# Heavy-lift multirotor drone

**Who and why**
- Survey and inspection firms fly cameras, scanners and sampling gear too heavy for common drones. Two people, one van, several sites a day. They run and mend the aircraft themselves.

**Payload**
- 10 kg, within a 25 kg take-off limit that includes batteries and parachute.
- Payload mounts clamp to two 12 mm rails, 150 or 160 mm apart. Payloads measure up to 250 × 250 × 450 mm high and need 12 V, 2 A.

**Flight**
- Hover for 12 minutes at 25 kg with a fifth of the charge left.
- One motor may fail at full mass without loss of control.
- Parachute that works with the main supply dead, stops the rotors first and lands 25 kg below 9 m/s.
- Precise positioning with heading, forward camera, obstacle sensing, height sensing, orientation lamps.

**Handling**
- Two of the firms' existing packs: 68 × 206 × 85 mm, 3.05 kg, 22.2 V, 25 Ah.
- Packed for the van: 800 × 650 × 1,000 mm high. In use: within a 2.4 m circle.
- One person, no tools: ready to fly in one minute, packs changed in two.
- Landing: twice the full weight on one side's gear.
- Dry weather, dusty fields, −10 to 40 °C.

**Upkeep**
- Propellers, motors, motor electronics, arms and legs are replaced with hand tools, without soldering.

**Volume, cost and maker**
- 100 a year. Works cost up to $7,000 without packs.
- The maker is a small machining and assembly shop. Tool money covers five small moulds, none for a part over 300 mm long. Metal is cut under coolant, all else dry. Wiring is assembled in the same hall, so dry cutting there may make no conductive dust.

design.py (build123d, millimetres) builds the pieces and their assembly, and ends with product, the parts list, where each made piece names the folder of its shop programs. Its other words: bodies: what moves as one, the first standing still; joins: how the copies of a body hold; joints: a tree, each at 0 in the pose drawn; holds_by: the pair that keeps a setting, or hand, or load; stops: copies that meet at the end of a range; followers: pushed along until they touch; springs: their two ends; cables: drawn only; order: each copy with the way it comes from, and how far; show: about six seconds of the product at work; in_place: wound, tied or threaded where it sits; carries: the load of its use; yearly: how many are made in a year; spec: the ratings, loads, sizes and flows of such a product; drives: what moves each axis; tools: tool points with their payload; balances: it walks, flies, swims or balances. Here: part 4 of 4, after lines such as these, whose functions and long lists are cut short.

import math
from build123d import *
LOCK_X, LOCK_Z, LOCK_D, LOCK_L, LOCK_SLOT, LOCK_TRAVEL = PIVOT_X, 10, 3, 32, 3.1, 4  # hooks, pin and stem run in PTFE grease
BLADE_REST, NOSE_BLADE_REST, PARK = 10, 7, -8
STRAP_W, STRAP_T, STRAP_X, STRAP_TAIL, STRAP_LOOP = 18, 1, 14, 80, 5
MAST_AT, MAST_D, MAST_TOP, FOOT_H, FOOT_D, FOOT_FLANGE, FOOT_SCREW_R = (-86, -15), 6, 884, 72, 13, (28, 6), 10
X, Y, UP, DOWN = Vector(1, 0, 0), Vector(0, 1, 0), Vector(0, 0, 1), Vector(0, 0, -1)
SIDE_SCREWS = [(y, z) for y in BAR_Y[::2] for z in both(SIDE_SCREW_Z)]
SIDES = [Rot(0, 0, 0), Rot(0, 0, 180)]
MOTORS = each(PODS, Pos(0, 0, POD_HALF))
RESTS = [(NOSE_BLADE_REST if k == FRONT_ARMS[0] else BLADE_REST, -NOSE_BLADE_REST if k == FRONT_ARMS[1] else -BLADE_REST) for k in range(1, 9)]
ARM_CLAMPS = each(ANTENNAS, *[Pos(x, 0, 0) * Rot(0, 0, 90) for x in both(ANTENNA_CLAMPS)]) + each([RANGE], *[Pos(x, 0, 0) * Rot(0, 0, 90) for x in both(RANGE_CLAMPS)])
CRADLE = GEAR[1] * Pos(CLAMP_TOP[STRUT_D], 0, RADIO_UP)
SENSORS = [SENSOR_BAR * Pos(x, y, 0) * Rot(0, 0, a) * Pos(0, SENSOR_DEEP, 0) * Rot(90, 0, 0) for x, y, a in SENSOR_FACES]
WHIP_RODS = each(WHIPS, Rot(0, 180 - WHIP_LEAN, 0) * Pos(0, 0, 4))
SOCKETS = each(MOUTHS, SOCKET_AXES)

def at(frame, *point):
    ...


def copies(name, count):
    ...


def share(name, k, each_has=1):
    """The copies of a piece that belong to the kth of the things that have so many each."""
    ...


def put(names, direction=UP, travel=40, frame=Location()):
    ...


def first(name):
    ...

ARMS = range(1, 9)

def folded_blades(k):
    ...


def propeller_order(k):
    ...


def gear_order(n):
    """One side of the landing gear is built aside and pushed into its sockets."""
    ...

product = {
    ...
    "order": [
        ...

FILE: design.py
        *(step for n, side in enumerate(SIDES, 1) for step in (put(f"Box side-{n}", X, 4, side), put(share("Side screw", n, len(SIDE_SCREWS)), X, 7, side))),
        put("Box front-1", -Y, 6),
        {"group": "sensors", "steps": [first("Sensor bar-1"), *(put(f"Obstacle sensor-{n}", UP, 20, place) for n, place in enumerate(SENSORS, 1))]},
        put("@sensors", -Y, 10), put(copies("Front screw", 4), -Y, 12),
        put("Camera-1", -Y, 25), put("Camera screw-1", X, 8), put("Camera screw-2", -X, 8),
        *(put(f"Whip antenna-{n}", UP, 22, place) for n, place in enumerate(WHIP_RODS, 1)),
        put(copies("Rail hanger", 4), DOWN, 10), put(copies("Hanger screw", 8), DOWN, 12), put(copies("Rail", 2), -Y, 300),
        *(put(share("Rail screw", n, 2), X, 14, side) for n, side in enumerate(SIDES, 1)),
        put(copies("Rail cap", 4)[::2], Y, 14), put(copies("Rail cap", 4)[1::2], -Y, 14),
        *gear_order(1), *gear_order(2),
        put("Radio cradle-1", X, 10, CRADLE), put(copies("Cradle screw", 4), X, 12, CRADLE), put("Telemetry radio-1", -X, 10),
        *(put(f"Arm clamp screw-{n}", X, 14, place) for n, place in enumerate(ARM_CLAMPS, 1)),
        put(copies("Antenna tray", 2), UP, 10), put(copies("Tray screw", 8), UP, 25), put(copies("Arm antenna", 2), UP, 15), {"put": copies("Cable tie", 2), "in_place": "tied"},
        {"group": "rangefinder", "steps": [first("Rangefinder plate-1"), put("Rangefinder-1", DOWN, 5), put(copies("Rangefinder screw", 4), UP, 10)]},
        put("@rangefinder", DOWN, 10), put(copies("Plate screw", 4), DOWN, 12),
        put(["Flight controller-1", "Status display-1", "Parachute trigger-1", "Canister-1"], UP, 10), put(copies("Canister screw", 3), UP, 130),
        put("Ejector-1", UP, 120), put("Parachute-1", UP, 100), put("Canister lid-1", UP, 18),
        put("Mast-1", UP, FOOT_H), put("Mast screw-1", -Y, 14), put("Mast clip-1", UP, 50), put("Mast cap-1", UP, 15), put("Mast receiver-1", UP, 5),
        put("Canopy-1", UP, 50), put(["Canopy hook-1", "Canopy latch-1", "Latch lever-1", "Latch loop-1"], UP, 10), put(copies("Canopy screw", 4), UP, 18),
        *(step for k in ARMS for step in propeller_order(k)), put(copies("Holder screw", 16), UP, 24),
        {"group": "payload socket", "steps": [first("Plug holder-1"), put("Payload plug-1", DOWN, 12)]}, put("@payload socket", DOWN, 10), put(copies("Plug screw", 2), DOWN, 14),
        *(step for n in (1, 2) for step in ({"group": f"pack {n}", "steps": [first(f"Battery pack-{n}"), put(f"Pack strap-{n}", Y, STRAP_TAIL + 5)]}, put(f"@pack {n}", Y, 280))),
        {"group": "door", "steps": [first("Box door-1"), put(copies("Door grommet", 2), Y, 6), put("Box pad-1", -Y, 5)]}, {"put": ["@door"], "path": [[0, 12, 0], [0, 0, -2.5], [0, 70, 0]]}, put(copies("Door screw", 4), Y, 8),
        put(copies("Pack plug", 2), DOWN, 20, SOCKETS[0]),
    ],
    "show": [
        {"move": {**{f"rotor {k}": 1080 + PARK for k in ARMS}, **{f"blade {k}{letter}": -rest for k in ARMS for letter, rest in zip("ab", RESTS[k - 1])}}, "seconds": 2.5, "steady": True},
        {"move": {joint: angle for k in ARMS for joint, angle in folded_blades(k).items()}, "seconds": 0.8},
        {"move": {f"button {k}": -LOCK_TRAVEL for k in ARMS}, "seconds": 0.2},
        {"move": {f"fold {k}": 90 for k in ARMS}, "seconds": 1.4},
        {"move": {f"fold {k}": 0 for k in ARMS}, "seconds": 1.2},
        {"move": {f"button {k}": 0 for k in ARMS}, "seconds": 0.2},
        {"move": {joint: 0 for k in ARMS for joint in folded_blades(k)}, "seconds": 0.6},
    ],
    "spec": {"grams": 12900, "volts": 44.4, "watts": 3450,  # the budget: 6.8 kg empty and two packs of 3.05 kg; the parachute and sensor options, about 1.1 kg, come on top. The tally of pieces and leads is 1.26 kg over the sum
             "loads": [{"on": "Pod-1", "newtons": 60, "way": [0, 0, 1], "at": at(MOTORS[0], 0, 0, 0)}]},  # one rotor's full thrust
}
